We need a small desktop humanoid robot with a rhino's head. We'd build about 20 a year, each to order for one customer: collectors, a few company front desks, people who want a character on the shelf that moves. It should wave, point, bow, squat, turn its head and take short real steps, playing stored moves on a wireless command. I want a faceted look, like folded card, in tan, cream and charcoal, with horn, ears and eyes. It's a premium piece, but the money should go into how it moves, not into tooling that 20 a year will never pay back.

Make it 260 mm tall to the ear tips. The weight budget is 595 g with the battery in. Each hand should hold a 30 g prop, which the owner puts there. Steps should be at least 10 mm long with the foot lifting at least 10 mm, so it gets over the edge of a desk mat. A quarter turn of an arm should take no more than half a second. It must stand on a 10 degree slope, facing up or down. Use a two-cell 7.4 V lithium pack, since our customers have ordinary 2S balance chargers, and give me 10 minutes of movement per charge. It only lives indoors. It will fall over now and then, and a fall mustn't knock the power switch, which is also the stop. The owner should get the battery out with one screwdriver, and a worn motor has to come out without breaking anything glued.

We're a small workshop with a bench lathe and mill, a laser cutter, filament and resin printers and a soldering bench. Outside we can call on circuit-board houses, sheet-metal and machining shops, foundries and moulders, and the usual hobby and fastener suppliers.

The designer's answer:

**What a step asks of the legs**

The hard case is standing on one leg. The hips sit 25 mm either side of the middle and the legs spread 3.5 degrees, so each ankle is 32 mm out. The sole reaches 16.8 mm inward of its ankle, so its inner edge is still 15 mm from the body's middle. With legs that only swing fore and aft, the robot would fall as soon as a foot lifted. Each leg therefore needs roll at hip and ankle as well as pitch at hip, knee and ankle.

Leaning the legs 13 degrees moves the pelvis about 112 mm × (sin 9.5° + sin 3.5°) = 25 mm. An outstretched arm and a tilted trunk supply the rest.

Ten leg axes, three in each arm and one in the neck make 17. I leave out hip yaw, so it can't turn on the spot. Fingers and thumbs are set by hand: the owner places the prop anyway, and driven digits would add six motors.

**One servo size, two strengths**

All driven joints use one micro servo case, 23 × 12.2 mm and 29 mm high over its horn, so one set of pocket, lug and horn faces serves everywhere. The ordinary servo gives 0.22 N m at stall and 0.075 for long.

I design for 760 g, for reasons given under the check.

- **Hip roll:** about 620 g hangs off the standing leg, 25 mm from the axis: 0.62 × 9.81 × 0.025 = 0.15 N m. That is twice what the ordinary servo holds. Even at 595 g it would be about 0.12. These two joints get a coreless servo in the same case, 0.17 N m for long and 0.52 at stall. With a prop in the far hand I estimate 0.165, so the margin is thin.
- **Knee:** as the weight shifts onto one leg, its ankle bends up to 23 degrees and the knee stands 31 × sin 23° = 12 mm forward. With 0.69 kg straight over the ankle that would be 0.08 N m, above the 0.075 it holds for long. One arm held forward moves the mass centre toward the knee and the other foot still bears a little, so I estimate 0.055, or 0.065 with both hands laden. That must be worked out from the real mass centre, then tested.
- **Hip pitch and ankles:** an estimated 0.065 N m at most when walking with both hands laden.
- **Shoulders:** 30 g at 101 mm takes 0.030 N m and the arm about as much again, so 0.06 against 0.075.
- **Elbow:** the prop adds 0.03 × 9.81 × 0.054 = 0.016 N m.
- **Neck:** it turns only the head.

**Short legs leave no room in the shin**

Thigh and shin are 40 and 31 mm between axes. A servo is 32 mm long over its lugs, so the shin can't hold one between knee and ankle. The ankle pitch servo rides in a holder at the shin's lower end instead, between a front and a rear plate that reach 20.5 mm to the roll axis. The hip uses the same block. A left hip holder turned over is a right ankle holder, so two shapes make all four.

The knee servo stands in the thigh. The foot's roll servo lies in a cradle that four side screws hold in the shoe.

**Supporting the outputs**

A leg hung on the servo's spline alone would lever the small output bush. Fourteen joints are therefore forks, 30 mm wide inside, with the horn on one side and a 5 mm turned acetal pin on the other.

The shoulder pitch has no far side to carry a pin. Its 15 mm sleeve runs in a flanged acetal bush of 15.3 mm bore. The head sits on its servo horn alone, and its underside runs 0.3 mm above the collar, which limits tilt. That face slopes 22 degrees, so the neck axis leans forward by the same angle.

**53 printed shapes, 20 robots**

Moulds for 53 shapes can't be repaid at this volume. Folded sheet would suit some plates but not the servo pockets or the head. Filament printing makes them all, in the right colours without paint.

Most pieces are PLA. Covers have 1.2 mm walls, thicker at the shin cover's catches, and links lie so that the layers run along their arms. Servo pockets have 0.2 mm a side and what turns in a fork has 0.4 mm. The torso frame and wire clamp are PETG, because they sit by the regulator and its wires. Pins and bushes are turned acetal, and soles are laser-cut 0.8 mm rubber. Links are joined by 2 mm thread-forming screws in 1.6 mm pilots.

**Hands that stay where they are put**

Each digit turns on a screw. An O-ring of 1.5 mm cord sits in a 1.1 mm space, a squeeze of 27 %, and gives the friction. A tooth on the hub limits travel to 70 degrees.

**Power that survives a stall**

Fifteen servos at 0.6 A and two at 1.3 A draw 11.6 A if all stall, so I buy a 6 V, 12 A regulator. A 10 A fuse sits on the inlet board, ahead of all the body's wiring. Then come the switch, the regulator and the controller board, with a resettable fuse for each servo, a radio microcontroller module for the commands, a tilt sensor, and a transistor that can cut the 6 V to all the servos. The board's 3.3 V regulator, its resistors and a small transistor that drives the large one's gate aren't drawn. Without that small one, the controller's 3.3 V couldn't switch off the 6 V.

Walking should take 2 to 3 A. At 3 A the pack gives (18 + 1 W) / 7.4 V = 2.6 A, and 700 mAh lasts 16 minutes.

The switch sits in a well in the backpack. Its rocker stays at least 1.4 mm inside the guards on either side.

**Leads across moving joints**

The ankle leads hang in a free bow behind the knee, slide through a clip on the thigh and make a second bow under the hip. The foot's lead goes round the heel, where a clip holds it. The leg leads enter the backpack at its foot, and the arm leads enter its flank.

**Building and opening it**

The gimbals come first, then thigh, shin and foot. The frame takes its five servos, inlet board and regulator before the legs are hung. Controller, collar, arms, head and backpack follow.

The battery goes in last. The chest plate hangs on three hooks and one M2 screw into a brass insert: undo it, slide the plate down 3 mm, and the pack can be unplugged. Ears, eyes, soles and the battery's foam pad are glued, and none of them blocks a servo. The horn screws have threadlocker, which yields to a screwdriver. Leads are cut to length, so a spare servo needs its plug crimped on beforehand.

**Check against the brief**

- **Height 260 mm:** met, 260 at the ear tips.
- **Mass 595 g:** missed. I estimate 760 g with wires. The servos and horns alone weigh 15 × 13.5 + 2 × 18.3 = 239 g. Prints are about 370 g and would have to lose 165 g, nearly half, which I don't expect from covers that are already 1.2 mm thin. I know no cheap cure, so before release I need the buyer's answer: may it weigh 760 g? Fewer joints wouldn't save enough: the steps need all ten in the legs, and the six arm servos weigh only 6 × 13.5 = 81 g.
- **30 g in each hand:** not shown yet. By estimate every joint stays within its rating, but the hip roll has only 3 % in hand, and the digits' grip is unproven. The hip's load must be recalculated from weighed parts, and a stronger servo chosen if it passes 0.17 N m. To be tested warm.
- **Step and lift of 10 mm:** planned at 12 and 16 mm; to be tested.
- **Quarter turn in 0.5 s:** needs 180 degrees a second on average, against 600 unloaded; to be tested with a prop.
- **10 degree slope:** met on paper for tipping, not shown for the ankle servos. Half the sole is 35 mm and the mass centre about 120 mm up, so it tips near 16 degrees. At 10 degrees the mass centre, 88 mm above the ankles, lies about 18 mm past them, and each ankle holds 0.76 × 9.81 × 0.018 / 2 = 0.067 N m of its 0.075. Both props bring that to about 0.072, too close for an estimated weight: the stance there needs a sum with the true masses, and perhaps a lean back into the slope. A long stand there is to be tested.
- **7.4 V pack:** met.
- **10 minutes:** 16 by calculation; to be tested.
- **Falls:** when it lands on its back on a flat surface, the switch is clear by 1.4 mm; the shell's strength and the cut-off after a fall are to be tested.
- **Stored moves on a wireless command:** the controller board has an output for each servo and carries the radio module; radio and software are to be tested.
- **Wave, point, bow, squat, turn of the head:** the joints' ranges allow them, and all but the bow are in the planned show. The bow's load on hips and ankles is still to be calculated.
- **Battery with one screwdriver:** met, one screw.
- **Servo change without breaking glue:** met.
- **Looks:** facets and the three colours met; the frame and holders that show between the shells are black.
- **Cost:** no moulds are needed; the rest is not costed.

A fallen robot may lie on its stop switch, and if it pushed on, up to 6 V × 1.3 A = 7.8 W would heat a stalled hip roll servo. So the controller reads the tilt sensor, and cuts the servos' power once the trunk has leaned more than 45 degrees forward or back, or 30 sideways, for half a second. The power comes back only when the robot is upright and the switch has been turned off and on. Stored moves bow the trunk by 30 degrees at most and tilt it sideways by 14, so a 10 degree slope brings them to 40 and 24. A robot that has fallen on an outstretched arm still leans about 62 degrees forward or 51 sideways. The cut-off must be tested before release, with falls to every side. It doesn't help when a joint is blocked while the robot stands, nor do the servo fuses, which hold 0.75 and 1.5 A, more than a stall draws. For that the board still needs a current sensor for each servo, since one stall hardly shows in the 2 to 3 A of walking. The joint gaps are open and can pinch a finger: the owner's instructions say to keep fingers out of them while the switch is on. Visitors at a front desk won't have read those, so the hazard stays open: I must work out the pinching force, and guard the gaps if it can hurt. Stored moves also keep out of a few corners where links meet, such as toe fully down at a square knee.

design.py (build123d, millimetres) builds the pieces and their assembly, and ends with product, the parts list, where each made piece names the folder of its shop programs. Its other words: bodies: what moves as one, the first standing still; joins: how the copies of a body hold; joints: a tree, each at 0 in the pose drawn; stops: copies that meet at the end of a range; cables: drawn only; order: each copy with the way it comes from, and how far; show: about six seconds of the product at work; yearly: how many are made in a year; spec: the ratings, loads, sizes and flows of such a product; drives: what moves each axis; tools: tool points with their payload; balances: it walks, flies, swims or balances. Part 1 of 4:

FILE: design.py
"""Rhino-headed desktop biped: 17 micro servos in a faceted, filament-printed shell."""

import math
from collections import defaultdict
from functools import cache

from build123d import *

# x runs to the robot's left, y to its back, z up. Limb pieces are drawn for the left side, x outward.

# ---------------------------------------------------------------- skeleton
HIP_X, ROLL_Y = 25, 5.5  # hip roll axes; the middle of the hip and ankle forks
ROLL_TO_PITCH, LEG_OFFSET = 20.5, 5  # from a roll axis to its pitch axis, and to the leg's middle plane
THIGH, SHIN, ANKLE_Z = 40, 31, 12  # the knee's place between hip and ankle
SHOULDER_Y, SHOULDER_Z, SHOULDER_X = -6.2, 178.8, 68
UPPER_ARM = 47
NECK_Y, NECK_Z, NECK_TILT = -15, 195.5, 22  # the axis stands square on the sloping collar

LEG_SPREAD = 3.5
ARM_PITCH, ARM_ROLL, ELBOW_BEND = {1: -1, -1: 56}, {1: 26, -1: 93}, {1: 22, -1: 10}
FINGER_CURL, THUMB_CURL = {1: (24, 0), -1: (0, 28)}, {1: -4, -1: -4}

LEG = 2 * ROLL_TO_PITCH + THIGH + SHIN
HIP_Z = ANKLE_Z + LEG * math.cos(math.radians(LEG_SPREAD))
ANKLE_X = HIP_X + LEG * math.sin(math.radians(LEG_SPREAD))

# ranges from the straight, standing robot
RANGE = {"neck": (-60, 60), "shoulder pitch": (-90, 90), "shoulder roll": (10, 110), "elbow": (0, 90),
         "hip roll": (-10, 40), "hip pitch": (-30, 60), "knee": (0, 90), "ankle pitch": (-35, 35), "ankle roll": (-25, 25),
         "finger": (-20, 50), "thumb": (-40, 30)}

# ---------------------------------------------------------------- fits and fasteners
FIT, PLAY, WALL, LEAD_IN = 0.2, 0.4, 1.2, 0.4  # FIT to push together, PLAY to move; faces that bear lie whole layers apart
PILOT, CLEAR, HEAD_ROOM = 1.6, 2.3, 4.4  # holes for the 2 mm thread-forming screws
INSERT_D, INSERT_LENGTH, INSERT_DEPTH = 3, 4, 5.6  # an M2 heat-set insert and its hole

# ---------------------------------------------------------------- micro servo, 23 x 12.2 x 29 over its horn
# In a servo's frame z is the output axis, z = 0 the middle of the fork, and the case runs toward +x.
# Two motors are sold in this case: the usual one, and a coreless one for the hip rolls, which carry the body on one leg.
SERVO_KINDS = {"Servo": (0.075, 0.22, 0.6), "Hip servo": (0.17, 0.52, 1.3)}  # on 6 V: N m for long, N m at stall, amperes at stall
SERVO_SPEED = 600  # degrees a second without load
servo_for = lambda axis: "Hip servo" if axis == "hip roll" else "Servo"
SERVO_W, SERVO_NOSE, SERVO_TAIL = 12.2, -6, 17
LUG_REACH, LUG_HOLES = 4.5, (-8.5, 19.5)
SERVO_BASE, LUG_SEAT, LUG_TOP, SERVO_TOP, BOSS_TOP, SPLINE_TOP = -12.3, 3.6, 5.6, 8.8, 11.8, 15.2
BOSS_D, SPLINE_D, SPLINE_TEETH = 11.6, 4.8, 20
HORN_D, HORN_REACH, HORN_TIP_D, HORN_FOOT, HORN_TOP = 7, 11, 3.6, 12.2, 16.8
FORK, FORK_OUT, HORN_SCREW_SEAT = 15, 20.4, 18.2  # a fork's inner and outer faces
HOLDER = FORK - PLAY  # what turns inside a fork
POCKET_W, POCKET_FLOOR = SERVO_W / 2 + FIT, SERVO_BASE - 0.1
POCKET_NOSE, POCKET_TAIL = SERVO_NOSE - FIT, SERVO_TAIL + FIT
LEAD_Z, GROMMET = -10.5, (1, 3.6, 1.8)  # the flat lead leaves the tail face close to the case's base, through a grommet: long, wide, thick
LEAD_W, LEAD_TOP = 4.2, -8.8  # a window that passes a servo plug
GROOVE_W, GROOVE_DEPTH = GROMMET[1] / 2 + 0.3, 3  # the way of grommet and lead into a pocket
PIN_D, PIN_FLANGE_D, PIN_FLANGE, PIN_LENGTH, PIN_CHAMFER = 5, 8, 0.8, 5.7, 0.4
PIVOT_BORE, PIVOT_DEPTH = 5.3, 3.4

# ---------------------------------------------------------------- hip and ankle gimbal: origin on the pitch axis, z toward the roll axis
GIMBAL_FRONT, GIMBAL_REAR, GIMBAL_FLOOR, GIMBAL_EAR = -12, 23, -7.9, 12.9
PLATE_T, PLATE_W, PLATE_BEVEL, PLATE_PAD_D = 3, 13.2, 3.4, 15
PLATE_SCREW_X, PLATE_SCREW_Z = (-8.8, 1.2), 3.1
REAR_SCREW_X = (-0.7, 9.3)
PLATE_TIP_R, HIP_REAR_TIP_R = PLATE_W - LEG_OFFSET, 10.5
HIP_REAR_EDGE, HIP_REAR_RIM = [(PLATE_W, 9.5), (3.8, 26)], 1.6  # the rear plate's slanted edge, and the rim along it
PLATE_KEY = (-6.5, -1, 3, 6)  # x from, to; distance from the screws' row, from, to
HIP_LIP = [(-15, -4.5), (-13.8, -8.8), (-9.5, -11.6), (-7, -11.6), (-7, -8.1), (-12, -8.1), (-12, -4.5)]
COVER_SCREW_AT, COVER_SCREW_SEAT, COVER_BOSS = ((-9.4, 0), (20.4, -5.1)), -13, (2.8, -10.8)  # the rear screw lies under the lead

# ---------------------------------------------------------------- thigh: origin on the hip pitch axis
THIGH_W, THIGH_CAP_W, THIGH_CAP_Y, THIGH_CORNER_Y = 24.7, 14.7, -29.5, -14.5
THIGH_SIDE = [(-16.8, -12.5), (-15.2, -5), (-12.5, 2.5), (-6.5, 8.6), (3.5, 8.6), (11, 1.5), (9, -46), (THIGH_CAP_Y, -46), (THIGH_CAP_Y, -31)]
THIGH_ROOM = [(-15.4, -13.1), (-13.5, -5.5), (-10.9, 1.6), (-5.8, 6.9), (14, 6.9), (14, -47), (THIGH_CAP_Y + WALL, -47), (THIGH_CAP_Y + WALL, -31.4)]
THIGH_NOTCH_W, THIGH_NOTCH_Z, THIGH_ROOM_W = 16.4, -12.5, THIGH_W - WALL
THIGH_CHEEK_LEAN, THIGH_CHEEK_BEVEL = 2.8, 2
THIGH_ARM_R, THIGH_ARM_END, CUP_W, CUP_TOP, CUP_R, CUP_CAP = 6.4, -28, 8, -16.8, 12.4, 9.6  # the cup's top passes under the hip plate's lip
THIGH_SCREW, THIGH_PAD_Z = (5, -21), (-26.5, -17)
LEAD_CLIP, CLIP_W, CLIP_WALL, CLIP_H, CLIP_MOUTH = (-10.2, -25, 5.4), 2, 2.4, 4, 1.6  # x, z and depth; half its inner width

# ---------------------------------------------------------------- shin: origin on the knee axis
SHIN_OUT, SHIN_FRONT_Y, SHIN_KNEE_R = 21.8, -6.2, 6.2
SHIN_SIDE = [(SHIN_FRONT_Y, 0), (SHIN_FRONT_Y, -33.5), (-3, -37.5), (4, -37.5), (8.5, -32), (19.5, -25), (19.5, -23.4), (9.5, -8.5), (SHIN_KNEE_R, 0)]
SHIN_POST = [(-6, -11.7), (0, -13), (7.8, -10.5), (7.8, -15.3), (0, -20.4), (-6, -16.6)]  # between the sweeps of knee and ankle
SHIN_SCREW, SHIN_PEG = (4.9, -14.2), (-5, -2.4, -16.4, -13.8)
SHIN_COVER_W, SHIN_COVER_FACE_W, SHIN_COVER_CORNER_Y, SHIN_COVER_WALL = 20.2, 13.6, -12.6, 1.8
SHIN_COVER_TOP, SHIN_COVER_HEM, SHIN_COVER_TAIL = (-24.5, -2), (-19.2, -23.5), -29
SHIN_LEAD_NOTCH = (-5, 2.5)  # x to, y from: the ankle leads loop here when the knee is bent
LATCH_Z, LATCH_TIP, LATCH_HOOK_Y, LATCH_BARB = (-24, -15.5), -13, -10, 0.8  # a pinch on the cover's sides frees both catches

# ---------------------------------------------------------------- foot: origin on the floor under the ankle roll axis
FOOT_MID, FOOT_W, TOE_W, TOE_Y, HEEL_Y, FOOT_H = 9.7, 28, 18.2, -39, 33, 20.3
SOLE_T, SOLE_INSET, FOOT_FLOOR, TOE_LIP = 0.8, 1.5, 2.6, 3
TOE_CORNER_Y, TOE_KNEE, TOE_TOP_Y, TOE_BACK_Y, FOOT_SIDE_H, FOOT_WALL = -31, (-31, 13), -17.5, -15.6, 12, WALL
TOE_WALL = 1.4
CRADLE_NOSE, CRADLE_TAIL, CRADLE_TOP, UPSTAND_T = -11.7, 23, 17, 2
FOOT_SCREW_Y, FOOT_SCREW_Z = (3.7, 12.7), 6.9
HEEL_CLIP_X, HEEL_CLIP_TOP, HEEL_CLIP_ROOT, HEEL_CLIP_ROOM, HEEL_CLIP_MOUTH = (13, 19), 14.6, 3.2, 2, 0.8  # holds the roll servo's lead against the heel wall

# ---------------------------------------------------------------- shoulder fork: origin on the pitch axis, in the body's middle plane
SHOULDER_HUB_X, SHOULDER_IN, SHOULDER_BOX, SHOULDER_HUB_D = 37.5, 38, 54.6, 15
BUSH_D, BUSH_BORE, BUSH_FLANGE_D, BUSH_FLANGE, BUSH_CHAMFER = 18, 15.3, 22, 1, 0.4  # the hub runs in a flanged acetal bush
JOURNAL_BORE, JOURNAL_BOSS_D, JOURNAL_END = BUSH_D + FIT, 22, 31.7  # the bush's seat in the frame
SLEEVE_END = SHOULDER_HUB_X - FORK + SERVO_TOP + FIT + PLAY  # the hub's sleeve runs clear of that seat's floor
END_PLAY, HUB_DEPTH = 0.5, 4  # the hub's collar stands clear of the flange, and meets it only when the arm is levered
SHOULDER_SECTION = [(FORK_OUT, -11), (FORK_OUT, 7.5), (14.5, 14.5), (-14.5, 14.5), (-FORK_OUT, 7.5), (-FORK_OUT, -11), (-14, -16.5), (14, -16.5)]
SHOULDER_OUTLINE = [(SHOULDER_IN, -16.5), (63.5, -16.5), (75.8, -4.5), (77.1, -2.2), (77.1, 0.4), (75.8, 7.8), (64.5, 14.5), (SHOULDER_IN, 14.5)]
CHEEK_RECESS, CHEEK_RECESS_DEPTH, CHEEK_BOSS_D = [(SHOULDER_BOX, -12), (63.6, -12), (72.5, -3.3), (72.5, 6.6), (66.4, 10.4), (SHOULDER_BOX, 10.4)], 1.6, 10  # the rear cheek is hollow inside its rim
SHOULDER_SCREW_X, SHOULDER_SCREW_Z, SHOULDER_TONGUE, SHOULDER_CHEEK_Y = 47.4, (5, -5), (42.5, 49, 2.3), -12.8

# ---------------------------------------------------------------- upper arm: origin on the shoulder roll axis, hanging down
ARM_FACE_Y, ARM_WAIST, ELBOW_R, ARM_EDGE = -11.6, 7.8, 11.8, 2.4
ARM_SIDE = [(3.4, 11.2), (7.4, 8.8), (9.9, 5.4), (9.9, -7.8), (ARM_WAIST, -11.5), (ARM_WAIST, -UPPER_ARM)]
ARM_CREST = [(2.5, 11.4), (6, 8.2), (FORK, 8.2), (FORK, 11.4)]
ARM_RIB, ARM_RIB_CREST_Y = [(7, -11), (10, -17), (7, -37)], -2  # it rises from the cap's edge to its crest
CAP_Z, CAP_W, CAP_TOP_W, CAP_TOP_Y, CAP_BEVEL, CAP_CORNER = (-13.3, -35), 7.7, 5.2, -17.6, 1.5, (3.8, 1.4)  # the top corners are clipped to pass the shoulder's cheek

# ---------------------------------------------------------------- forearm and hand: origin on the elbow axis
FOREARM_W, FOREARM_FACE_W, FOREARM_Y, FOREARM_SIDE_Y, FOREARM_WALL = 14.2, 8, (-24.8, 20.1), (-15, 12.5), WALL
WRIST_W, WRIST_FACE_W, WRIST_Y, WRIST_SIDE_Y = 10.2, 5.4, (-17.6, 11.6), (-10, 6)
FOREARM_BELT, WRIST_Z = -22, -33.4
INNER_BELT = FOREARM_BELT + 0.6  # so the wall keeps its thickness on the taper
FOREARM_TOP = [(-15, -8), (-12.5, -8), (-8.3, 7), (-4.5, 9.8), (3.8, 9.8), (8.4, 6.2), (11.6, 0), (13.4, -6.4), (15, -6.4)]
SCOOP_REAR = (-11.2, -8)
WINDOW_Y, WINDOW_Z, FOREARM_BARB, BARB_RAMP = (-9, 4.5), (-22.8, -18.8), 0.4, 30
ELBOW_FORK_W, ELBOW_BASE_Z, ELBOW_PLATE_Y, ELBOW_SCREW = 6.2, -13.4, -FORK_OUT, (3.6, -17.5)
PALM_Y, PALM_SCREW, PALM_SEAT_Z, PALM_PILOT = (-17, 10), (-2.7, (-7, 1.5)), -38.4, (-6.5, 6.5, -11, 5.5, -32)
PALM_FACETS = [((5.2, -17, -33.6), (9.3, -17, -50.6), (13.4, -9.5, -43)), ((7, 10, -33.6), (10.5, 10, -50.6), (13.4, 6.5, -43))]
PALM_SIDE = [(-9.8, -33.6), (10.4, -33.6), (13.4, -43), (11.8, -50.6), (4.4, -51), (1, -48), (-2.9, -43.8), (-8, -44.9), (-13, -44), (-16.1, -42), (-14.8, -38.6)]
FINGER_AXIS, THUMB_AXIS, KNUCKLE_R, HUB_R, TOOTH_R = (4.4, -51), (-13, -44), 3.7, 3.7, 4.7
FINGER_SLOT, THUMB_SLOT, THUMB_FRONT_Y, FINGER_WEB = (-12.8, 5.8), (-8, 4.6), -12, 1.8
RING_BORE, RING_CORD, RING_SEAT_D, RING_SEAT, RING_GAP = 2, 1.5, 5.6, 0.9, 0.2  # an O-ring in each hub, squeezed by 27%
RING_RAMP = (0.6, 1.2)  # leads the ring in between hub and knuckle
FINGER_TOOTH, THUMB_TOOTH = (-10, 12), (-44, -24)  # stop teeth, degrees from straight up toward the digit's back
FINGER_SIDE = [(4, -4.1), (4, -7.8), (-2.2, -14.6), (-4.8, -14), (-4, -4.1)]
THUMB_SIDE = [(HUB_R, -4.1), (HUB_R, -7.4), (-1.4, -13.4), (-3.7, -13.2), (-3.5, -4.1)]

# ---------------------------------------------------------------- torso
BODY_W, FRAME_FRONT, FRAME_REAR, PELVIS_TOP, FRAME_TOP = 36, -5.3, 14, 133, 190.6
BEAM_FRONT, BEAM_REAR, BEAM_UNDER = -14.5, 2, 154.5  # the beam that holds the shoulder and neck servos
FRAME_WALL, BRIDGE_X, BRIDGE_TOP = 1.5, 22, 193  # bridges over the shoulder servos' upper lugs
NECK_SEAT = (-12.5, 23.5, -8, 8, -14, LUG_TOP)  # in the neck servo's frame
NECK_CLAMP, NECK_CLAMP_SCREW = (17.4, 22.6, 11.2, 2), (20, 8.7)  # x from, to, half its length, thickness
PELVIS_EDGE, PELVIS_REAR_W, FLANK_T, LUG_X, LUG_Z = 1.5, 32.8, 2, (29.5, 32.5), (152, 160.5, 176.5)  # the backpack's lugs
FRAME_POCKETS = [(-28, 28, -3.8, 12.5, PELVIS_TOP - 1.1, PELVIS_TOP), *[(s * 8, s * 16, BEAM_FRONT, 0, 186.6, FRAME_TOP) for s in (1, -1)]]  # they save weight
LOOM_WINDOWS = [(12, 18.4, BEAM_FRONT, BEAM_REAR, BEAM_UNDER, 162), (10.1, 25, -1, BEAM_REAR, 161.6, 177)]  # the wires pass the first, the inlet board with its loom on the second
HUB_COLLAR_X = BODY_W + BUSH_FLANGE + END_PLAY  # the shoulder hub's collar, and the hub's section behind it
HUB_BACK = [(BUSH_FLANGE_D / 2, HUB_COLLAR_X + WALL), (SHOULDER_HUB_D / 2, SHOULDER_IN + HUB_DEPTH), (0, SHOULDER_IN + HUB_DEPTH)]
POST_D, BAY_RIM = 5.6, 5
CHEST_TOP, CHEST_CREASE, CHEST_HIP, CHEST_HEM = (21.7, -34.3, 187.5), (16.4, -39, 138.8), (35, -31.9, 131), (26.4, -22, 122)
SEAM_TOP, SEAM_FOOT, SEAM_SIDE, COLLAR_CORNER = (23, -32.1, 188), (BODY_W, -28.6, 137), (BODY_W, -29.7, 153), (32.2, -14.8, 194.5)  # the chest plate's edge is square, not a knife edge
COLLAR_TOP, COLLAR_TOP_W, COLLAR_EAVE, CHEST_REAR = 201.3, 29.2, 189, -17.5
COLLAR_LUG = ((25.5, -29.6, 179.4), (31.4, -28.6, 183), 4.2, 6.4)  # root, tip, and their diameters
COLLAR_PAD, COLLAR_BLEND = (2.4, 3.8, 0.8), 6  # the pad under each lug: half its width and height, thickness; the radius between breast and flank
COLLAR_WINDOW, COLLAR_SCREW = [(28.9, 136), (28.9, 156), (22, 168), (12, 182)], (31.6, 146)  # the battery passes the window
HOOK_T, HOOK_REACH, CHEST_SLIDE = 2, 2.4, 3  # the chest plate slides up and hooks behind the window's top
HEM_HOOK_X = 30.6  # two more hooks slide up behind the collar's foot
CHEST_SCREW_AT, CHEST_BOSS_D, CHEST_BOSS_TOP = (0, -18.6, 124), 7.2, HIP_Z + 3.7
BATTERY, BATTERY_Z, BATTERY_PLAY = (56, 19, 19), HIP_Z + 11.1, 0.7
BALANCE_PLUG = (20, 9.8, 7, 4.6)  # the pack's JST XH plug: x, wide, long, high
PAD, PAD_SQUEEZE, PAD_RIB = (20, 8, 4), 1.1, 1.2
PACK_SIDE = [(FRAME_REAR + FIT, 122.5), (35.5, 122.5), (52, 131), (52, 166), (27, 219), (22, 221.6), (FRAME_REAR + FIT, 221.6)]
PACK_FRONT = [(BODY_W, 122.5), (BODY_W, 186), (25, 198), (25, 219), (22.5, 221.6)]
PACK_ROOM = [(BODY_W - WALL, 115), (BODY_W - WALL, 185.5), (25 - WALL, 197.5), (25 - WALL, 218.4), (22, 220.2)]
PACK_GUSSET = (2.4, 19, 130, 151)  # a rib behind the opening's front corner: thickness, y to, z from, to
PACK_OPENING = [(10, 120), (10, 134.5), (15.5, 134.5), (19, 141), (35, 143.4), (35.5, 120)]
PACK_RIM, PACK_RIM_T = [(22, 221.6), (25.5, 221.6), (28.5, 218.6), (28.5, 202.6), (BODY_W, COLLAR_EAVE), (BODY_W, 185.5)], 1.6  # round its open front, behind the head
PACK_BEAD = (25.8, 3, 212)  # a bead on each side, along the slope: x to, width, z to
PACK_SCREW_Y, PACK_SCREW_Z, PACK_LEAD_NOTCH = 22, (164, 173), (22, 179, 185)
SWITCH_Y, SWITCH_Z, SWITCH_OPENING, SWITCH_PANEL = 44.6, 171, (19.2, 12.9), 1.6  # the rocker switch and its standard panel opening
WELL_W, WELL_FOOT, GUARD_T, GUARD = 12.5, 162, 2.4, [(51, 177), (43, 185)]  # it is sunk in a well between two guards, so a fall misses it
PACK_RIB_DEPTH, PACK_RIB_Z = 3, 154  # ribs run from the well to the sides and the bottom
TAB_X, TAB, FLAG = 3.5, (0.8, 4.8), (3.6, 7, 7.5, 4.4, 10.5)  # the switch's blades; a flag receptacle: thick, wide, long, its barrel's width and reach
WIRE_D, WIRE_SQUEEZE, WIRE_BEND = 1.7, 0.2, 5.3  # a 0.75 mm2 thin-wall wire
SADDLE_X, SADDLE_Y, SADDLE_TOP = (-28, -18), (8.2, 13.9), 192.9  # the switch's wires are clamped here, clear above the controller's edge
CLAMPED_X, WIRE_CLAMP_T, WIRE_CLAMP_LIP = (-19, -21), 3.2, 1.6
VENTS, VENT_PITCH, VENT_W, VENT_LENGTH, VENT_Z = 7, 5.5, 2.8, 28, 200  # the regulator's warm air leaves by the backpack's slope
REGULATOR, REGULATOR_Z, REGULATOR_HOLES, REGULATOR_Y = (44, 17, 13), 144.5, 19, 1
SINK_W, SINK_FOOT, SINK_FINS, SINK_FIN, REGULATOR_PADS = 26, 5, 8, 0.8, (17.5, 5.8)
XT30, SOCKET_PIN, PLUG_BACK = (5.1, 2.6), -3, 15  # half the connector's width and height; the ends of a mated pair

# ---------------------------------------------------------------- controller board: origin at its middle
BOARD_W, BOARD_H, BOARD_T, BOARD_Y, BOARD_Z, BOARD_R = 57, 51, 1.6, 18, 164, 2
BOARD_HOLES = [(x, y) for x in (-25, 25) for y in (-22, 22)]
PIN_PITCH, HEADER_X, HEADER_STEP, HEADER_TOP, HEADER_HOLE = 2.54, 21.5, 3.81, 13.5, 1
ROWS = ["neck", "shoulder pitch", "shoulder roll", "elbow", "ankle roll", "ankle pitch", "knee", "hip pitch", "hip roll"]  # from the top down
HEADER_AT = {(kind, s): (-s * HEADER_X, HEADER_TOP - k * HEADER_STEP) for s in (1, -1) for k, kind in enumerate(ROWS) if (kind, s) != ("neck", -1)}
HEADERS = list(HEADER_AT.values())
POWER_AT, POWER_PITCH, POWER_HOLE = (0, -20.5), 5, 1.8
MINUS_X, PLUS_X = -POWER_PITCH / 2, POWER_PITCH / 2  # an XT30's minus pole lies at its chamfered end
# flat parts soldered to the board between its columns of headers; sizes along x, y and z
RADIO, RADIO_BASE, RADIO_AERIAL, RADIO_AT = (15.4, 20.5, 2.4), 0.8, 6, (0, 15.2)  # its aerial lies at the board's top edge
TILT_CHIP, TILT_AT = (2, 2, 1), (0, 0)
CUTOFF, CUTOFF_AT = (6.2, 5.2, 1.1), (0, -11)  # the transistor that cuts the servos after a fall
SERVO_FUSE, SERVO_FUSE_X = (3.2, 1.6, 1), 15
MAIN_FUSE, MAIN_FUSE_AT = (6.1, 2.7, 2.7), (0, 6.2)  # on the inlet board, above the socket

# ---------------------------------------------------------------- inlet board, with the battery's socket and the fuse: origin behind the socket
INLET_Y, INLET_Z, INLET_OUTLINE, INLET_R = -12.6, 159.3, (-19, 11.5, -4.5, 9.5), 1
INLET_HOLES, INLET_RELIEF = [(-8.2, 0), (8.2, 0)], (4.6, 2.2, 2.4)  # the room behind the socket's pins: half its width and height, depth
INLET_PADS, INLET_PAD_HOLE = {"+": (-16, 1.1), "-": (-16, -2.6)}, 1.6

# ---------------------------------------------------------------- head: origin on its underside, z along the neck axis
HEAD_H, HEAD_BACK = 40.5, 27
BROW, LIP, JAW, JOWL = (11, -26, HEAD_H), (6.4, -41, 26), (7.2, -41.2, 20.8), (11.6, -35, 14.3)
CHEEK, CHEEK_FOOT, JAW_BACK, CHIN = (26.5, 1.3, 25.3), (26.3, -5.8, 5.6), (26.8, -1.5, 0), (11.5, -18, 0)
TEMPLE, CROWN, CROWN_BACK, NAPE = (27.5, 11, 27.4), (12, 3, HEAD_H), (9.5, HEAD_BACK, HEAD_H), (29, 17.4, 0)
HORN_TIP, HORN_BACK, MOUTH_CORNER = (0, -12.5, 60.7), -6, (-34.8, 19.7)
NOSTRIL, EYE_AT = [(7, 5.4), (3, 2.3), (7.5, -0.2)], (27.6, 5.4)  # along the cheek and up, from the lip's corner
EYE_D, EYE_H, EYE_PEG_D, EYE_FLOOR, IRIS_D, PUPIL_H, PUPIL_HOLE_D = 13.2, 2.2, 6, 0.75, 8.6, 5.2, 2
EAR_ROOT, EAR_WAY, EAR_EDGE_WAY = (13.9, 16, 39.5), (5, 8.8, 19.5), (-0.28, 0.9, -0.36)
EAR_T, EAR_H, EAR_TANG = 3.3, 22.4, (3.4, 6.5)
NECK_PLATE, NECK_HUB_D, NECK_DROP, HEAD_SCREW = (11, -11, 2), 28, 3, (5, 7)

ADD, CUT, KEEP = Mode.ADD, Mode.SUBTRACT, Mode.INTERSECT
X, Y, Z = Vector(1, 0, 0), Vector(0, 1, 0), Vector(0, 0, 1)
HERE = Location()


# ================================================================ sketching aids
def on(origin, z, x=None, side=1):
    """A frame at origin with its z and x along the given ways; side = -1 gives it for the right limb."""
    flip = lambda v: Vector(side * Vector(v).X, Vector(v).Y, Vector(v).Z)
    way = flip(z).normalized()
    across = flip(x if x is not None else (Y if abs(way.X) > 0.9 else X))
    return Location(Plane(flip(origin), across - way * across.dot(way), way))


def block(x0, x1, y0, y1, z0, z1, mode=ADD, at=HERE):
    with Locations(at * Pos((x0 + x1) / 2, (y0 + y1) / 2, (z0 + z1) / 2)):
        Box(abs(x1 - x0), abs(y1 - y0), abs(z1 - z0), mode=mode)


def outline(points, plane=Plane.XY):
    with BuildSketch(plane) as sketch:
        with BuildLine():
            Polyline(*points, close=True)
        make_face()
    return sketch.sketch


def prism(axis, points, start, end, mode=ADD):
    """An outline drawn out along an axis; its points are (y, z) along x, (x, z) along y and (x, y) along z."""
    plane, way = {"x": (Plane.YZ.offset(start), X), "y": (Plane.XZ.offset(-start), Y), "z": (Plane.XY.offset(start), Z)}[axis]
    extrude(outline(points, plane), amount=end - start, dir=way, mode=mode)


def turned(at, points, mode=ADD):
    """A half section of (radius, z), revolved about the z of a frame."""
    revolve(outline(points, Plane(at * Plane.XZ.location)), Axis(at.position, Plane(at).z_dir), mode=mode)


def rod(at, d, z0, z1, mode=ADD):
    with Locations(at * Pos(0, 0, (z0 + z1) / 2)):
        Cylinder(d / 2, abs(z1 - z0), mode=mode)


def bore(at, d, depth):
    """A hole with a lead-in, from the frame's origin down its -z."""
    turned(at, [(0, 0), (d / 2 + LEAD_IN, 0), (d / 2, -LEAD_IN), (d / 2, -depth), (0, -depth)], CUT)


def screw_way(seat, grip, well=0):
    """The clearance hole under a screw's head, and the well in which the head lies."""
    rod(seat, CLEAR, -grip, 0, CUT)
    if well:
        rod(seat, HEAD_ROOM, 0, well, CUT)


def pilot(seat, grip, length):
    """The pilot hole of a screw of that length, beyond the pieces that it grips."""
    rod(seat, PILOT, -length - 0.8, -grip, CUT)


def both_sides(half):
    return [*half, *[(-x, y) for x, y in reversed(half)]]


def facet(a, b, c, inside):
    """The plane through three corners, facing away from a point inside."""
    a, b, c = Vector(a), Vector(b), Vector(c)
    normal = (b - a).cross(c - a).normalized()
    return Plane(a, z_dir=normal if normal.dot(a - Vector(inside)) > 0 else -normal)


def band(a, b, inside):
    """The facet through two corners and their mirror images."""
    return facet(a, b, Vector(a) + X, inside)


def pair(plane, middle=0):
    o, n = plane.origin, plane.z_dir
    return [plane, Plane((2 * middle - o.X, o.Y, o.Z), z_dir=(-n.X, n.Y, n.Z))]


def trim(planes, inset=0):
    for plane in planes:
        split(bisect_by=plane.offset(-inset), keep=Keep.BOTTOM)


def faceted(box, planes, inset=0):
    """A block trimmed by facets, each moved inward by inset."""
    with BuildPart() as solid:
        block(*box)
        trim(planes, inset)
    return solid.part


def mirrored(left):
    with BuildPart() as right:
        mirror(left, Plane.YZ)
    return right.part


def sector(radius, start, end):
    """A fan about the origin, in degrees from +z toward +x."""
    spot = lambda a: (radius * math.sin(math.radians(a)), radius * math.cos(math.radians(a)))
    with BuildSketch() as fan:
        with BuildLine():
            Polyline(spot(start), (0, 0), spot(end))
            ThreePointArc(spot(end), spot((start + end) / 2), spot(start))
        make_face()
    return fan.sketch


# ================================================================ the faces that every servo joint shares
def horn_outline(grow=0):
    with BuildSketch() as arm:
        Circle(HORN_D / 2 + grow)
        with Locations((HORN_REACH, 0)):
            Circle(HORN_TIP_D / 2 + grow)
        root, tip = 2.7 + grow, HORN_TIP_D / 2 + grow
        Polygon((0, -root), (HORN_REACH, -tip), (HORN_REACH, tip), (0, root), align=None)
    return arm.sketch


def spline_outline():
    turn = lambda k: k * math.pi / SPLINE_TEETH
    radius = lambda k: SPLINE_D / 2 - 0.25 * (k % 2)
    return outline([(radius(k) * math.cos(turn(k)), radius(k) * math.sin(turn(k))) for k in range(2 * SPLINE_TEETH)])


def servo_pocket(at, top, lead_w, lead_end):
    """A pocket that takes a servo along its axis. The lead slides down a slot under the tail lug, so that lug is clamped, and only the nose lug takes a screw."""
    block(POCKET_NOSE, POCKET_TAIL, -POCKET_W, POCKET_W, POCKET_FLOOR, top, CUT, at)
    block(POCKET_NOSE - LUG_REACH, POCKET_TAIL + LUG_REACH, -POCKET_W, POCKET_W, LUG_SEAT, top, CUT, at)
    mouth = [(POCKET_NOSE, LUG_SEAT - LEAD_IN), (POCKET_TAIL, LUG_SEAT - LEAD_IN), (POCKET_TAIL + LEAD_IN, LUG_SEAT), (POCKET_NOSE - LEAD_IN, LUG_SEAT)]
    extrude(at * outline(mouth, Plane.XZ), amount=POCKET_W, both=True, mode=CUT)
    block(POCKET_TAIL, lead_end, -lead_w, lead_w, POCKET_FLOOR, top, CUT, at)
    pilot(at * Pos(LUG_HOLES[0], 0, LUG_TOP), LUG_TOP - LUG_SEAT, 8)


def servo_slot(at, way, mouth, seat, length, lead_end, lead_top=LEAD_TOP, boss_back=POCKET_W, well=0):
    """A pocket that takes a servo sideways, from y = way * mouth, its lugs and its lead in slots; the lug screws bear at z = seat."""
    far, near = -way * POCKET_W, way * (mouth + 2)
    block(POCKET_NOSE, POCKET_TAIL, far, near, POCKET_FLOOR, SERVO_TOP + FIT, CUT, at)
    block(POCKET_NOSE - LUG_REACH, POCKET_TAIL + LUG_REACH, far, near, LUG_SEAT, LUG_TOP + 0.1, CUT, at)
    block(POCKET_NOSE, -POCKET_NOSE, -way * boss_back, near, SERVO_TOP, FORK, CUT, at)
    block(POCKET_TAIL, lead_end, -way * GROOVE_W, near, POCKET_FLOOR, lead_top, CUT, at)
    flare = [(POCKET_NOSE, way * (mouth - LEAD_IN)), (POCKET_TAIL, way * (mouth - LEAD_IN)), (POCKET_TAIL + LEAD_IN, way * mouth), (POCKET_NOSE - LEAD_IN, way * mouth)]
    extrude(at * outline(flare, Plane.XY.offset(POCKET_FLOOR)), amount=SERVO_TOP + FIT - POCKET_FLOOR, dir=Plane(at).z_dir, mode=CUT)
    for x in LUG_HOLES:
        screw_way(at * Pos(x, 0, seat), seat - LUG_SEAT, well)
        pilot(at * Pos(x, 0, seat), seat - LUG_SEAT, length)


def pin_seat(at):
    floor, r = POCKET_FLOOR - PIN_FLANGE, PIN_D / 2 + FIT / 2
    turned(at, [(0, POCKET_FLOOR), (PIN_FLANGE_D / 2 + FIT, POCKET_FLOOR), (PIN_FLANGE_D / 2 + FIT, floor), (r + 0.3, floor), (r, floor - 0.3), (r, -FORK), (0, -FORK)], CUT)


def horn_seat(at, well_d=HEAD_ROOM + FIT):
    """The recess that keys a link to its horn, and the way for the horn screw."""
    extrude(at * Pos(0, 0, HORN_TOP) * horn_outline(0.1), amount=HORN_TOP - HORN_FOOT + 0.4, dir=-Plane(at).z_dir, mode=CUT)
    rod(at, CLEAR, HORN_TOP, HORN_SCREW_SEAT, CUT)
    rod(at, well_d, HORN_SCREW_SEAT, HORN_SCREW_SEAT + 6, CUT)


def pivot_bore(at):
    bore(at * Pos(0, 0, -FORK), PIVOT_BORE, PIVOT_DEPTH)


# servo frames in their links, as (origin, z, x)
PITCH_SERVO = ((0, 0, 0), X, Y)
KNEE_SERVO = ((0, 0, -THIGH), X, Z)
FOOT_SERVO = ((0, ROLL_Y, ANKLE_Z), -Y, X)
HIP_SERVO = ((HIP_X, ROLL_Y, HIP_Z), -Y, -X)
SHOULDER_SERVO = ((SHOULDER_HUB_X - FORK, SHOULDER_Y, SHOULDER_Z), X, -Z)
ARM_SERVOS = [((0, 0, 0), -Y, -Z), ((0, 0, -UPPER_ARM), -Y, Z)]
NECK = Pos(0, NECK_Y, NECK_Z) * Rot(NECK_TILT, 0, 0)
NECK_SERVO = ((0, 0, -NECK_DROP - FORK), Z, Y)
# horn frames: x runs along the horn's arm
ROLL_HORN = ((-LEG_OFFSET, ROLL_Y, ROLL_TO_PITCH), -Y, -Z)
HIP_HORN = KNEE_HORN = ((0, 0, 0), X, -Z)
ANKLE_HORN = ((0, 0, -SHIN), X, Z)
SHOULDER_HORN = ((SHOULDER_HUB_X - FORK, 0, 0), X, Y)
ARM_HORN = ((SHOULDER_X, 0, 0), -Y, -X)
ELBOW_HORN = ((0, 0, 0), -Y, -Z)
# screw seats, as (origin, the way the head faces)
FRONT_PLATE_SCREWS = [((x, GIMBAL_FRONT - PLATE_T, PLATE_SCREW_Z), -Y) for x in PLATE_SCREW_X]
REAR_PLATE_SCREWS = [((x, GIMBAL_REAR + PLATE_T, -PLATE_SCREW_Z), Y) for x in REAR_SCREW_X]
COVER_SCREWS = [((COVER_SCREW_SEAT, y, z), -X) for y, z in COVER_SCREW_AT]
THIGH_SHELL_SCREW = ((-THIGH_W + WALL, *THIGH_SCREW), -X)
SHIN_PLATE_SCREW = ((FORK + 3, *SHIN_SCREW), X)
FOOT_SCREWS = [((x, y, FOOT_SCREW_Z), way) for x, way in ((CRADLE_NOSE - UPSTAND_T, -X), (CRADLE_TAIL + UPSTAND_T, X)) for y in FOOT_SCREW_Y]
SHOULDER_SCREWS = [((SHOULDER_SCREW_X, -FORK_OUT, z), -Y) for z in SHOULDER_SCREW_Z]
CAP_SCREW = ((0, 1, -UPPER_ARM / 2), Y)
ELBOW_SCREWS = [((s * ELBOW_SCREW[0], -FORK - 3, ELBOW_SCREW[1]), -Y) for s in (1, -1)]
PALM_SCREWS = [((PALM_SCREW[0], y, PALM_SEAT_Z), -Z) for y in PALM_SCREW[1]]
FINGER_SCREW = ((FINGER_AXIS[0], PALM_Y[0] + 1.8, FINGER_AXIS[1]), -Y)
THUMB_SCREW = ((THUMB_AXIS[0], THUMB_FRONT_Y + 1.5, THUMB_AXIS[1]), -Y)
COLLAR_SCREWS = [((s * COLLAR_SCREW[0], FRAME_FRONT + 3, COLLAR_SCREW[1]), Y) for s in (1, -1)]
CHEST_SCREW = (CHEST_SCREW_AT, -Z)
PACK_SCREWS = [((s * BODY_W, PACK_SCREW_Y, z), X * s) for s in (1, -1) for z in PACK_SCREW_Z]
REGULATOR_SCREWS = [((s * REGULATOR_HOLES, REGULATOR_Y + BOARD_T, REGULATOR_Z), Y) for s in (1, -1)]
HEAD_SCREWS = [((s * HEAD_SCREW[0], HEAD_BACK, HEAD_SCREW[1]), Y) for s in (1, -1)]
NECK_CLAMP_SCREWS = [((NECK_CLAMP_SCREW[0], s * NECK_CLAMP_SCREW[1], LUG_TOP + NECK_CLAMP[3]), Z) for s in (1, -1)]
PACK_INNER_Y = PACK_SIDE[2][0] - WALL
WIRE_CLAMP_SCREW = ((BOARD_HOLES[0][0], sum(SADDLE_Y) / 2, SADDLE_TOP + WIRE_CLAMP_T), Z)
INLET_SCREWS = [((x, y, BOARD_T), Z) for x, y in INLET_HOLES]
PACK_SLOPE = Vector(0, *PACK_SIDE[4]) - Vector(0, *PACK_SIDE[3])
on_slope = lambda z: on(Vector(0, *PACK_SIDE[3]) + PACK_SLOPE * ((z - PACK_SIDE[3][1]) / PACK_SLOPE.Z), PACK_SLOPE.cross(X))
BOARD = on((0, BOARD_Y, BOARD_Z), Y, -X)
INLET = on((0, INLET_Y, INLET_Z), -Y)
BATTERY_SOCKET = INLET * Pos(0, 0, BOARD_T) * Rot(0, 0, 180)
BOARD_SOCKET = BOARD * Pos(*POWER_AT, BOARD_T)
BATTERY_SEAT, REGULATOR_SEAT = Pos(0, FRAME_FRONT, BATTERY_Z), on((0, REGULATOR_Y, REGULATOR_Z), Y)
SWITCH_SEAT = on((0, SWITCH_Y, SWITCH_Z), Y)
FLAG_SEATS = [SWITCH_SEAT * on((s * TAB_X, 0, -11.5), -Z) for s in (1, -1)]
BUSH_SEAT = ((BODY_W, SHOULDER_Y, SHOULDER_Z), X)


# ================================================================ bought parts
@cache
def make_servo_case():
    with BuildPart() as case:
        block(SERVO_NOSE, SERVO_TAIL, -SERVO_W / 2, SERVO_W / 2, SERVO_BASE, SERVO_TOP)
        chamfer(case.edges().filter_by(Axis.Z), 0.5)
        with BuildSketch(Plane.XY.offset(LUG_SEAT)) as lugs:
            with Locations((sum(LUG_HOLES) / 2, 0)):
                Rectangle(SERVO_TAIL - SERVO_NOSE + 2 * LUG_REACH, SERVO_W)
            chamfer(lugs.vertices(), 1.2)
            with Locations(*[(x, 0) for x in LUG_HOLES]):
                Circle(1.1, mode=CUT)
        extrude(amount=LUG_TOP - LUG_SEAT)
        rod(HERE, BOSS_D, SERVO_TOP, BOSS_TOP)
        long, wide, thick = GROMMET
        block(SERVO_TAIL, SERVO_TAIL + long, -wide / 2, wide / 2, LEAD_Z - thick / 2, LEAD_Z + thick / 2)
        rod(HERE, SPLINE_D + 0.1, SERVO_TOP - 2, BOSS_TOP, CUT)
    return case.part


@cache
def make_servo_output():
    with BuildPart() as output:
        rod(HERE, SPLINE_D, SERVO_TOP - 2, HORN_FOOT)
        extrude(Pos(0, 0, HORN_FOOT) * spline_outline(), amount=SPLINE_TOP - HORN_FOOT, dir=Z)
        rod(HERE, 2, SPLINE_TOP - 5, SPLINE_TOP, CUT)
    return output.part


@cache
def make_servo_horn():
    with BuildPart() as horn:
        extrude(Pos(0, 0, FORK) * horn_outline(), amount=HORN_TOP - FORK)
        rod(HERE, HORN_D, HORN_FOOT, FORK)
        extrude(Pos(0, 0, HORN_FOOT) * spline_outline(), amount=SPLINE_TOP - HORN_FOOT, dir=Z, mode=CUT)
        rod(HERE, 2.2, SPLINE_TOP, HORN_TOP, CUT)
        for x in (6, 8.5, HORN_REACH):
            rod(Pos(x, 0), 1, FORK, HORN_TOP, CUT)
    return horn.part


def pan_head(d, h):
    turned(HERE, [(0, 0), (d / 2, 0), (d / 2, 0.5 * h), (0.44 * d, 0.8 * h), (0.32 * d, h), (0, h)])
    for turn in (0, 90):  # cross recess
        block(-1, 1, -0.25, 0.25, h - 0.9, h, CUT, Rot(0, 0, turn))


@cache
def make_screw(length):
    with BuildPart() as screw:
        pan_head(3.8, 1.66)
        turned(HERE, [(0, 0), (1, 0), (1, 1.6 - length), (0.2, -length), (0, -length)])
    return screw.part


@cache
def make_machine_screw(length):
    with BuildPart() as screw:
        pan_head(4, 1.6)
        rod(HERE, 2, -length, 0)
    return screw.part


def make_insert():
    with BuildPart() as insert:
        rod(HERE, INSERT_D, -INSERT_LENGTH, 0)
        rod(HERE, 2, -INSERT_LENGTH, 0, CUT)
    return insert.part


@cache
def make_friction_ring():
    with BuildPart() as ring:
        Torus((RING_BORE + RING_CORD) / 2, RING_CORD / 2)
    return ring.part


def make_battery():
    with BuildPart() as pack:
        block(-BATTERY[0] / 2, BATTERY[0] / 2, -BATTERY[1], 0, 0, BATTERY[2])
        fillet(pack.edges().filter_by(Axis.X), 2)
        x, wide, long, high = BALANCE_PLUG
        block(x - wide / 2, x + wide / 2, -BATTERY[1] + 2, -BATTERY[1] + 2 + long, BATTERY[2], BATTERY[2] + high)  # the balance plug, for the charger
    return pack.part


def make_battery_pad():
    with BuildPart() as pad:
        block(-PAD[0] / 2, PAD[0] / 2, -PAD[2], 0, -PAD[1] / 2, PAD[1] / 2)
    return pad.part


def make_regulator():
    length, width, height = REGULATOR
    with BuildPart() as module:
        block(-length / 2, length / 2, -width / 2, width / 2, 0, BOARD_T)
        block(2 - SINK_W / 2, SINK_W / 2 - 2, 1 - width / 2, width / 2 - 1, BOARD_T, SINK_FOOT)  # choke and transistors
        block(-SINK_W / 2, SINK_W / 2, -width / 2, width / 2, SINK_FOOT, SINK_FOOT + 1.2)  # heat sink, its fins upright
        with BuildSketch(Plane.XY.offset(SINK_FOOT)):
            with GridLocations((SINK_W - SINK_FIN) / (SINK_FINS - 1), 0, SINK_FINS, 1):
                Rectangle(SINK_FIN, width)
        extrude(amount=height - SINK_FOOT)
        for s in (1, -1):
            rod(Pos(s * REGULATOR_HOLES, 0), 2.2, 0, BOARD_T, CUT)
            for pole in (1, -1):  # solder posts
                rod(Pos(s * REGULATOR_PADS[0], pole * REGULATOR_PADS[1]), 2.4, BOARD_T, BOARD_T + 2)
    return module.part


def make_switch():
    with BuildPart() as switch:
        block(-10.5, 10.5, -7.5, 7.5, 0, 2)
        block(-9.5, 9.5, -6.35, 6.35, -11, 0)
        prism("y", [(-8.3, 2), (8.3, 2), (8.3, 5.1), (-8.3, 3)], -5, 5)
        for x in (-TAB_X, TAB_X):
            block(x - TAB[0] / 2, x + TAB[0] / 2, -TAB[1] / 2, TAB[1] / 2, -17.1, -11)
    return switch.part


@cache
def make_flag_receptacle():
    thick, wide, long, barrel, reach = FLAG
    with BuildPart() as flag:
        block(-thick / 2, thick / 2, -wide / 2, wide / 2, 0, long)
        block(-thick / 2, thick / 2, 0, reach, long - barrel, long)
        block(0.01 - TAB[0] / 2, TAB[0] / 2 - 0.01, -TAB[1] / 2, TAB[1] / 2, 0, long - 1.5, CUT)  # its contact grips the blade
    return flag.part


@cache
def make_servo_header():
    with BuildPart() as header:
        block(-1.5 * PIN_PITCH, 1.5 * PIN_PITCH, -PIN_PITCH / 2, PIN_PITCH / 2, 0, 2.5)
        for k in (-1, 0, 1):
            block(-0.32, 0.32, -0.32, 0.32, -3, 8.5, at=Pos(k * PIN_PITCH, 0))
    return header.part


@cache
def make_servo_plug():
    with BuildPart() as plug:
        prism("z", [(-3.9, -1.3), (3.9, -1.3), (3.9, 0.7), (3.3, 1.3), (-3.3, 1.3), (-3.9, 0.7)], 0, 14)  # turned round, it keeps 6 V on the middle pole, and the pulse line's 1 k resistor guards the controller
        for k in (-1, 0, 1):
            block(-0.31, 0.31, -0.31, 0.31, 0, 6.5, CUT, Pos(k * PIN_PITCH, 0))  # the contacts grip the pins
    return plug.part


def keyed_outline(grow=0):
    """An XT30's section, chamfered at its -x end."""
    w, h = XT30[0] + grow, XT30[1] + grow
    return [(w, -h), (w, h), (1.5 - w, h), (-w, h - 1.5), (-w, 1.5 - h), (1.5 - w, -h)]


def make_power_socket():
    with BuildPart() as socket:
        prism("z", keyed_outline(), 0, 10)
        prism("z", keyed_outline(-0.7), 4, 10, CUT)
        for x in (MINUS_X, PLUS_X):
            rod(Pos(x, 0), POWER_HOLE - 0.3, SOCKET_PIN, 0)
    return socket.part


def make_power_plug():
    with BuildPart() as plug:
        prism("z", keyed_outline(-0.69), 4.2, 10)
        prism("z", keyed_outline(), 10, PLUG_BACK)
    return plug.part


@cache
def make_chip(size):
    long, wide, high = size
    with BuildPart() as chip:
        block(-long / 2, long / 2, -wide / 2, wide / 2, 0, high)
    return chip.part


def make_radio_module():
    width, length, height = RADIO
    with BuildPart() as module:
        block(-width / 2, width / 2, -length / 2, length / 2, 0, RADIO_BASE)
        block(0.5 - width / 2, width / 2 - 0.5, 0.5 - length / 2, length / 2 - RADIO_AERIAL, RADIO_BASE, height)  # its screen leaves the aerial free
    return module.part


# ================================================================ turned pieces and boards
@cache
def make_pivot_pin():
    r = PIN_D / 2
    with BuildPart() as pin:
        turned(HERE, [(0, 0), (PIN_FLANGE_D / 2, 0), (PIN_FLANGE_D / 2, PIN_FLANGE), (r, PIN_FLANGE), (r, PIN_LENGTH - PIN_CHAMFER), (r - PIN_CHAMFER, PIN_LENGTH), (0, PIN_LENGTH)])
    return pin.part


@cache
def make_shoulder_bush():
    r, inner, end, c = BUSH_D / 2, BUSH_BORE / 2, JOURNAL_END - BODY_W, BUSH_CHAMFER
    with BuildPart() as bush:
        turned(HERE, [(inner, end), (r - c, end), (r, end + c), (r, 0), (BUSH_FLANGE_D / 2, 0), (BUSH_FLANGE_D / 2, BUSH_FLANGE), (inner + c, BUSH_FLANGE), (inner, BUSH_FLANGE - c)])
    return bush.part


def make_inlet_board():
    x0, x1, y0, y1 = INLET_OUTLINE
    with BuildPart() as board:
        with BuildSketch():
            with Locations(((x0 + x1) / 2, (y0 + y1) / 2)):
                RectangleRounded(x1 - x0, y1 - y0, INLET_R)
            with Locations(*INLET_HOLES):
                Circle(1.1, mode=CUT)
            with GridLocations(POWER_PITCH, 0, 2, 1):
                Circle(POWER_HOLE / 2, mode=CUT)
            with Locations(*INLET_PADS.values()):
                Circle(INLET_PAD_HOLE / 2, mode=CUT)
        extrude(amount=BOARD_T)
    return board.part

def make_controller_board():
    with BuildPart() as board:
        with BuildSketch():
            RectangleRounded(BOARD_W, BOARD_H, BOARD_R)
            with Locations(*BOARD_HOLES):
                Circle(1.1, mode=CUT)
            with Locations(*HEADERS), GridLocations(PIN_PITCH, 0, 3, 1):
                Circle(HEADER_HOLE / 2, mode=CUT)
            with Locations(POWER_AT), GridLocations(POWER_PITCH, 0, 2, 1):
                Circle(POWER_HOLE / 2, mode=CUT)
        extrude(amount=BOARD_T)
    return board.part


# ================================================================ hip and ankle gimbals
# Hand A is the left hip and, turned over, the right ankle; hand B is its mirror image.
def plate_key(y0, y1, row, grow=0, mode=ADD):
    x0, x1, near, far = PLATE_KEY
    way = -math.copysign(1, row)
    block(x0 - grow, x1 + grow, y0, y1, row + way * (near - grow), row + way * (far + grow), mode)


@cache
def make_pitch_holder_a():
    servo = on(*PITCH_SERVO)
    top, boss_h, boss_x = SERVO_W / 2, *COVER_BOSS
    with BuildPart() as holder:
        prism("y", [(POCKET_FLOOR, GIMBAL_FLOOR), (GIMBAL_EAR, GIMBAL_FLOOR), (GIMBAL_EAR, 2.8), (GIMBAL_EAR - 4, top), (POCKET_FLOOR, top)], GIMBAL_FRONT, GIMBAL_REAR)
        servo_slot(servo, 1, top, GIMBAL_EAR, 16, GIMBAL_REAR, LEAD_TOP + 1)
        block(SERVO_TOP, FORK, POCKET_NOSE, POCKET_TAIL, -POCKET_W, top, CUT)
        for (y0, y1), (_, z) in zip(((GIMBAL_FRONT, POCKET_NOSE), (POCKET_TAIL, GIMBAL_REAR)), COVER_SCREW_AT):
            block(POCKET_FLOOR, boss_x, y0, y1, z - boss_h - FIT, z + boss_h + FIT, CUT)
        for seat in COVER_SCREWS:
            pilot(on(*seat), boss_x - COVER_SCREW_SEAT, 8)
        for seat in FRONT_PLATE_SCREWS + REAR_PLATE_SCREWS:
            rod(on(*seat), PILOT, -8.8, -PLATE_T, CUT)
        plate_key(GIMBAL_FRONT, GIMBAL_FRONT + 1.2, PLATE_SCREW_Z, 0.1, CUT)
        plate_key(GIMBAL_REAR - 1.2, GIMBAL_REAR, -PLATE_SCREW_Z, 0.1, CUT)
    return holder.part


def make_pitch_holder_b():
    return mirrored(make_pitch_holder_a())


@cache
def make_pivot_cover():
    boss_h, boss_x = COVER_BOSS
    with BuildPart() as cover:
        block(-HOLDER, POCKET_FLOOR, GIMBAL_FRONT, GIMBAL_REAR, -SERVO_W / 2, SERVO_W / 2)
        for (y0, y1), (y, z) in zip(((GIMBAL_FRONT, POCKET_NOSE - FIT), (POCKET_TAIL + FIT, GIMBAL_REAR)), COVER_SCREW_AT):
            block(COVER_SCREW_SEAT, boss_x, y0, y1, z - boss_h, z + boss_h)
            block(-HOLDER, COVER_SCREW_SEAT, y - math.copysign(HEAD_ROOM / 2, y), y + math.copysign(3, y), z - boss_h, z + HEAD_ROOM / 2, CUT)
        pin_seat(on(*PITCH_SERVO))
        for seat in COVER_SCREWS:
            screw_way(on(*seat), boss_x - COVER_SCREW_SEAT)
    return cover.part


def make_pivot_cover_b():
    return mirrored(make_pivot_cover())


def gimbal_plate(inner, way, edge, tip_r):
    """A plate on the holder's end face y = inner, its outer face toward way, with a pad round the roll axis."""
    outer, axis = inner + way * PLATE_T, on((-LEG_OFFSET, 0, ROLL_TO_PITCH), Y)
    prism("y", [(-PLATE_W, GIMBAL_FLOOR), (PLATE_W, GIMBAL_FLOOR), (PLATE_W, 6.3), *edge, (-LEG_OFFSET, ROLL_TO_PITCH), (-PLATE_W, ROLL_TO_PITCH)], inner, outer)
    rod(axis, 2 * tip_r, inner, outer)
    prism("x", [(inner + way * 0.6, GIMBAL_FLOOR), (outer, GIMBAL_FLOOR), (outer, GIMBAL_FLOOR + PLATE_BEVEL)], -PLATE_W, PLATE_W, CUT)
    rod(axis, PLATE_PAD_D, ROLL_Y + way * FORK, inner)


@cache
def make_ankle_front_plate_right():
    with BuildPart() as plate:
        gimbal_plate(GIMBAL_FRONT, -1, [(6.4, 16), (2.2, 18.6)], PLATE_TIP_R)
        block(-LEG_OFFSET - 4.2, -LEG_OFFSET + 4.2, GIMBAL_FRONT, ROLL_Y - FORK, POCKET_W + FIT, ROLL_TO_PITCH)
        plate_key(GIMBAL_FRONT, GIMBAL_FRONT + 1, PLATE_SCREW_Z)
        horn_seat(on(*ROLL_HORN))
        for seat in FRONT_PLATE_SCREWS:
            screw_way(on(*seat), PLATE_T)
    return plate.part


def make_ankle_front_plate_left():
    return mirrored(make_ankle_front_plate_right())


@cache
def make_hip_front_plate_left():
    with BuildPart() as plate:
        add(make_ankle_front_plate_right())
        prism("x", HIP_LIP, -PLATE_W, PLATE_W)  # the lip wraps under the holder
    return plate.part


def make_hip_front_plate_right():
    return mirrored(make_hip_front_plate_left())


def rear_plate(edge, tip_r):
    with BuildPart() as plate:
        gimbal_plate(GIMBAL_REAR, 1, edge, tip_r)
        plate_key(GIMBAL_REAR - 1, GIMBAL_REAR, -PLATE_SCREW_Z)
        pivot_bore(on(*ROLL_HORN))
        for seat in REAR_PLATE_SCREWS:
            screw_way(on(*seat), PLATE_T)
    return plate.part


@cache
def make_hip_rear_plate_left():
    (x0, z0), (x1, z1) = HIP_REAR_EDGE
    with BuildPart() as plate:
        add(rear_plate(HIP_REAR_EDGE, HIP_REAR_TIP_R))
        rim = [(x0, POCKET_W + FIT), (x0, z0), (x1, z1), (x1 - HIP_REAR_RIM, z1 - 0.5), (x0 - HIP_REAR_RIM, z0 - 0.5), (x0 - HIP_REAR_RIM, POCKET_W + FIT)]
        prism("y", rim, ROLL_Y + FORK + PLAY, GIMBAL_REAR)
    return plate.part


def make_hip_rear_plate_right():
    return mirrored(make_hip_rear_plate_left())


@cache
def make_ankle_rear_plate_right():
    return rear_plate([(2, 24.4)], PLATE_TIP_R)


def make_ankle_rear_plate_left():
    return mirrored(make_ankle_rear_plate_right())


# ================================================================ thigh
def thigh_arm(x0, x1):
    prism("x", [(-THIGH_ARM_R, 0), (THIGH_ARM_R, 0), (CUP_W, CUP_TOP), (CUP_W, THIGH_ARM_END), (-CUP_W, THIGH_ARM_END), (-CUP_W, CUP_TOP)], x0, x1)
    rod(on((0, 0, 0), X), 2 * THIGH_ARM_R, x0, x1)


def knee_cup(x0, x1):
    with BuildSketch(Plane.YZ.offset(x0)) as side:
        with Locations((0, -THIGH)):
            Circle(CUP_R)
            Rectangle(2 * CUP_W, 2 * CUP_R, mode=KEEP)
        Polygon((-CUP_W, -THIGH), (CUP_W, -THIGH), (CUP_W, CUP_TOP), (-CUP_W, CUP_TOP), align=None)
    extrude(side.sketch, amount=x1 - x0, dir=X)


@cache
def make_thigh_inner_left():
    servo = on(*KNEE_SERVO)
    with BuildPart() as frame:
        knee_cup(-HOLDER, LUG_TOP)
        thigh_arm(-FORK_OUT, -FORK)
        block(-FORK, -HOLDER, -CUP_W, CUP_W, THIGH_ARM_END, CUP_TOP)
        servo_slot(servo, 1, CUP_W, CUP_CAP, 12, THIGH + CUP_TOP)  # the servo slides in from the front
        block(LUG_SEAT, LUG_TOP, -CUP_W, CUP_W, -THIGH - CUP_R, -THIGH + POCKET_NOSE, CUT)
        block(POCKET_FLOOR, LEAD_TOP, 0, CUP_W, -THIGH + POCKET_TAIL + 1.5, CUP_TOP, CUT)  # the lead turns to the rear
        (x, z, room), w = LEAD_CLIP, CLIP_W + CLIP_WALL
        hook = [(-CLIP_W, 0), (-CLIP_W, room), (CLIP_W, room), (CLIP_W, CLIP_MOUTH), (w, CLIP_MOUTH), (w, room + CLIP_WALL), (-w, room + CLIP_WALL), (-w, 0)]
        prism("z", [(x + dx, CUP_W + dy) for dx, dy in hook], z - CLIP_H / 2, z + CLIP_H / 2)  # guides the two ankle leads, which slip in sideways
        pin_seat(servo)
        pivot_bore(on(*HIP_HORN))
        pilot(on(*THIGH_SHELL_SCREW), THIGH_W - WALL - FORK_OUT, 8)
    return frame.part


def make_thigh_inner_right():
    return mirrored(make_thigh_inner_left())
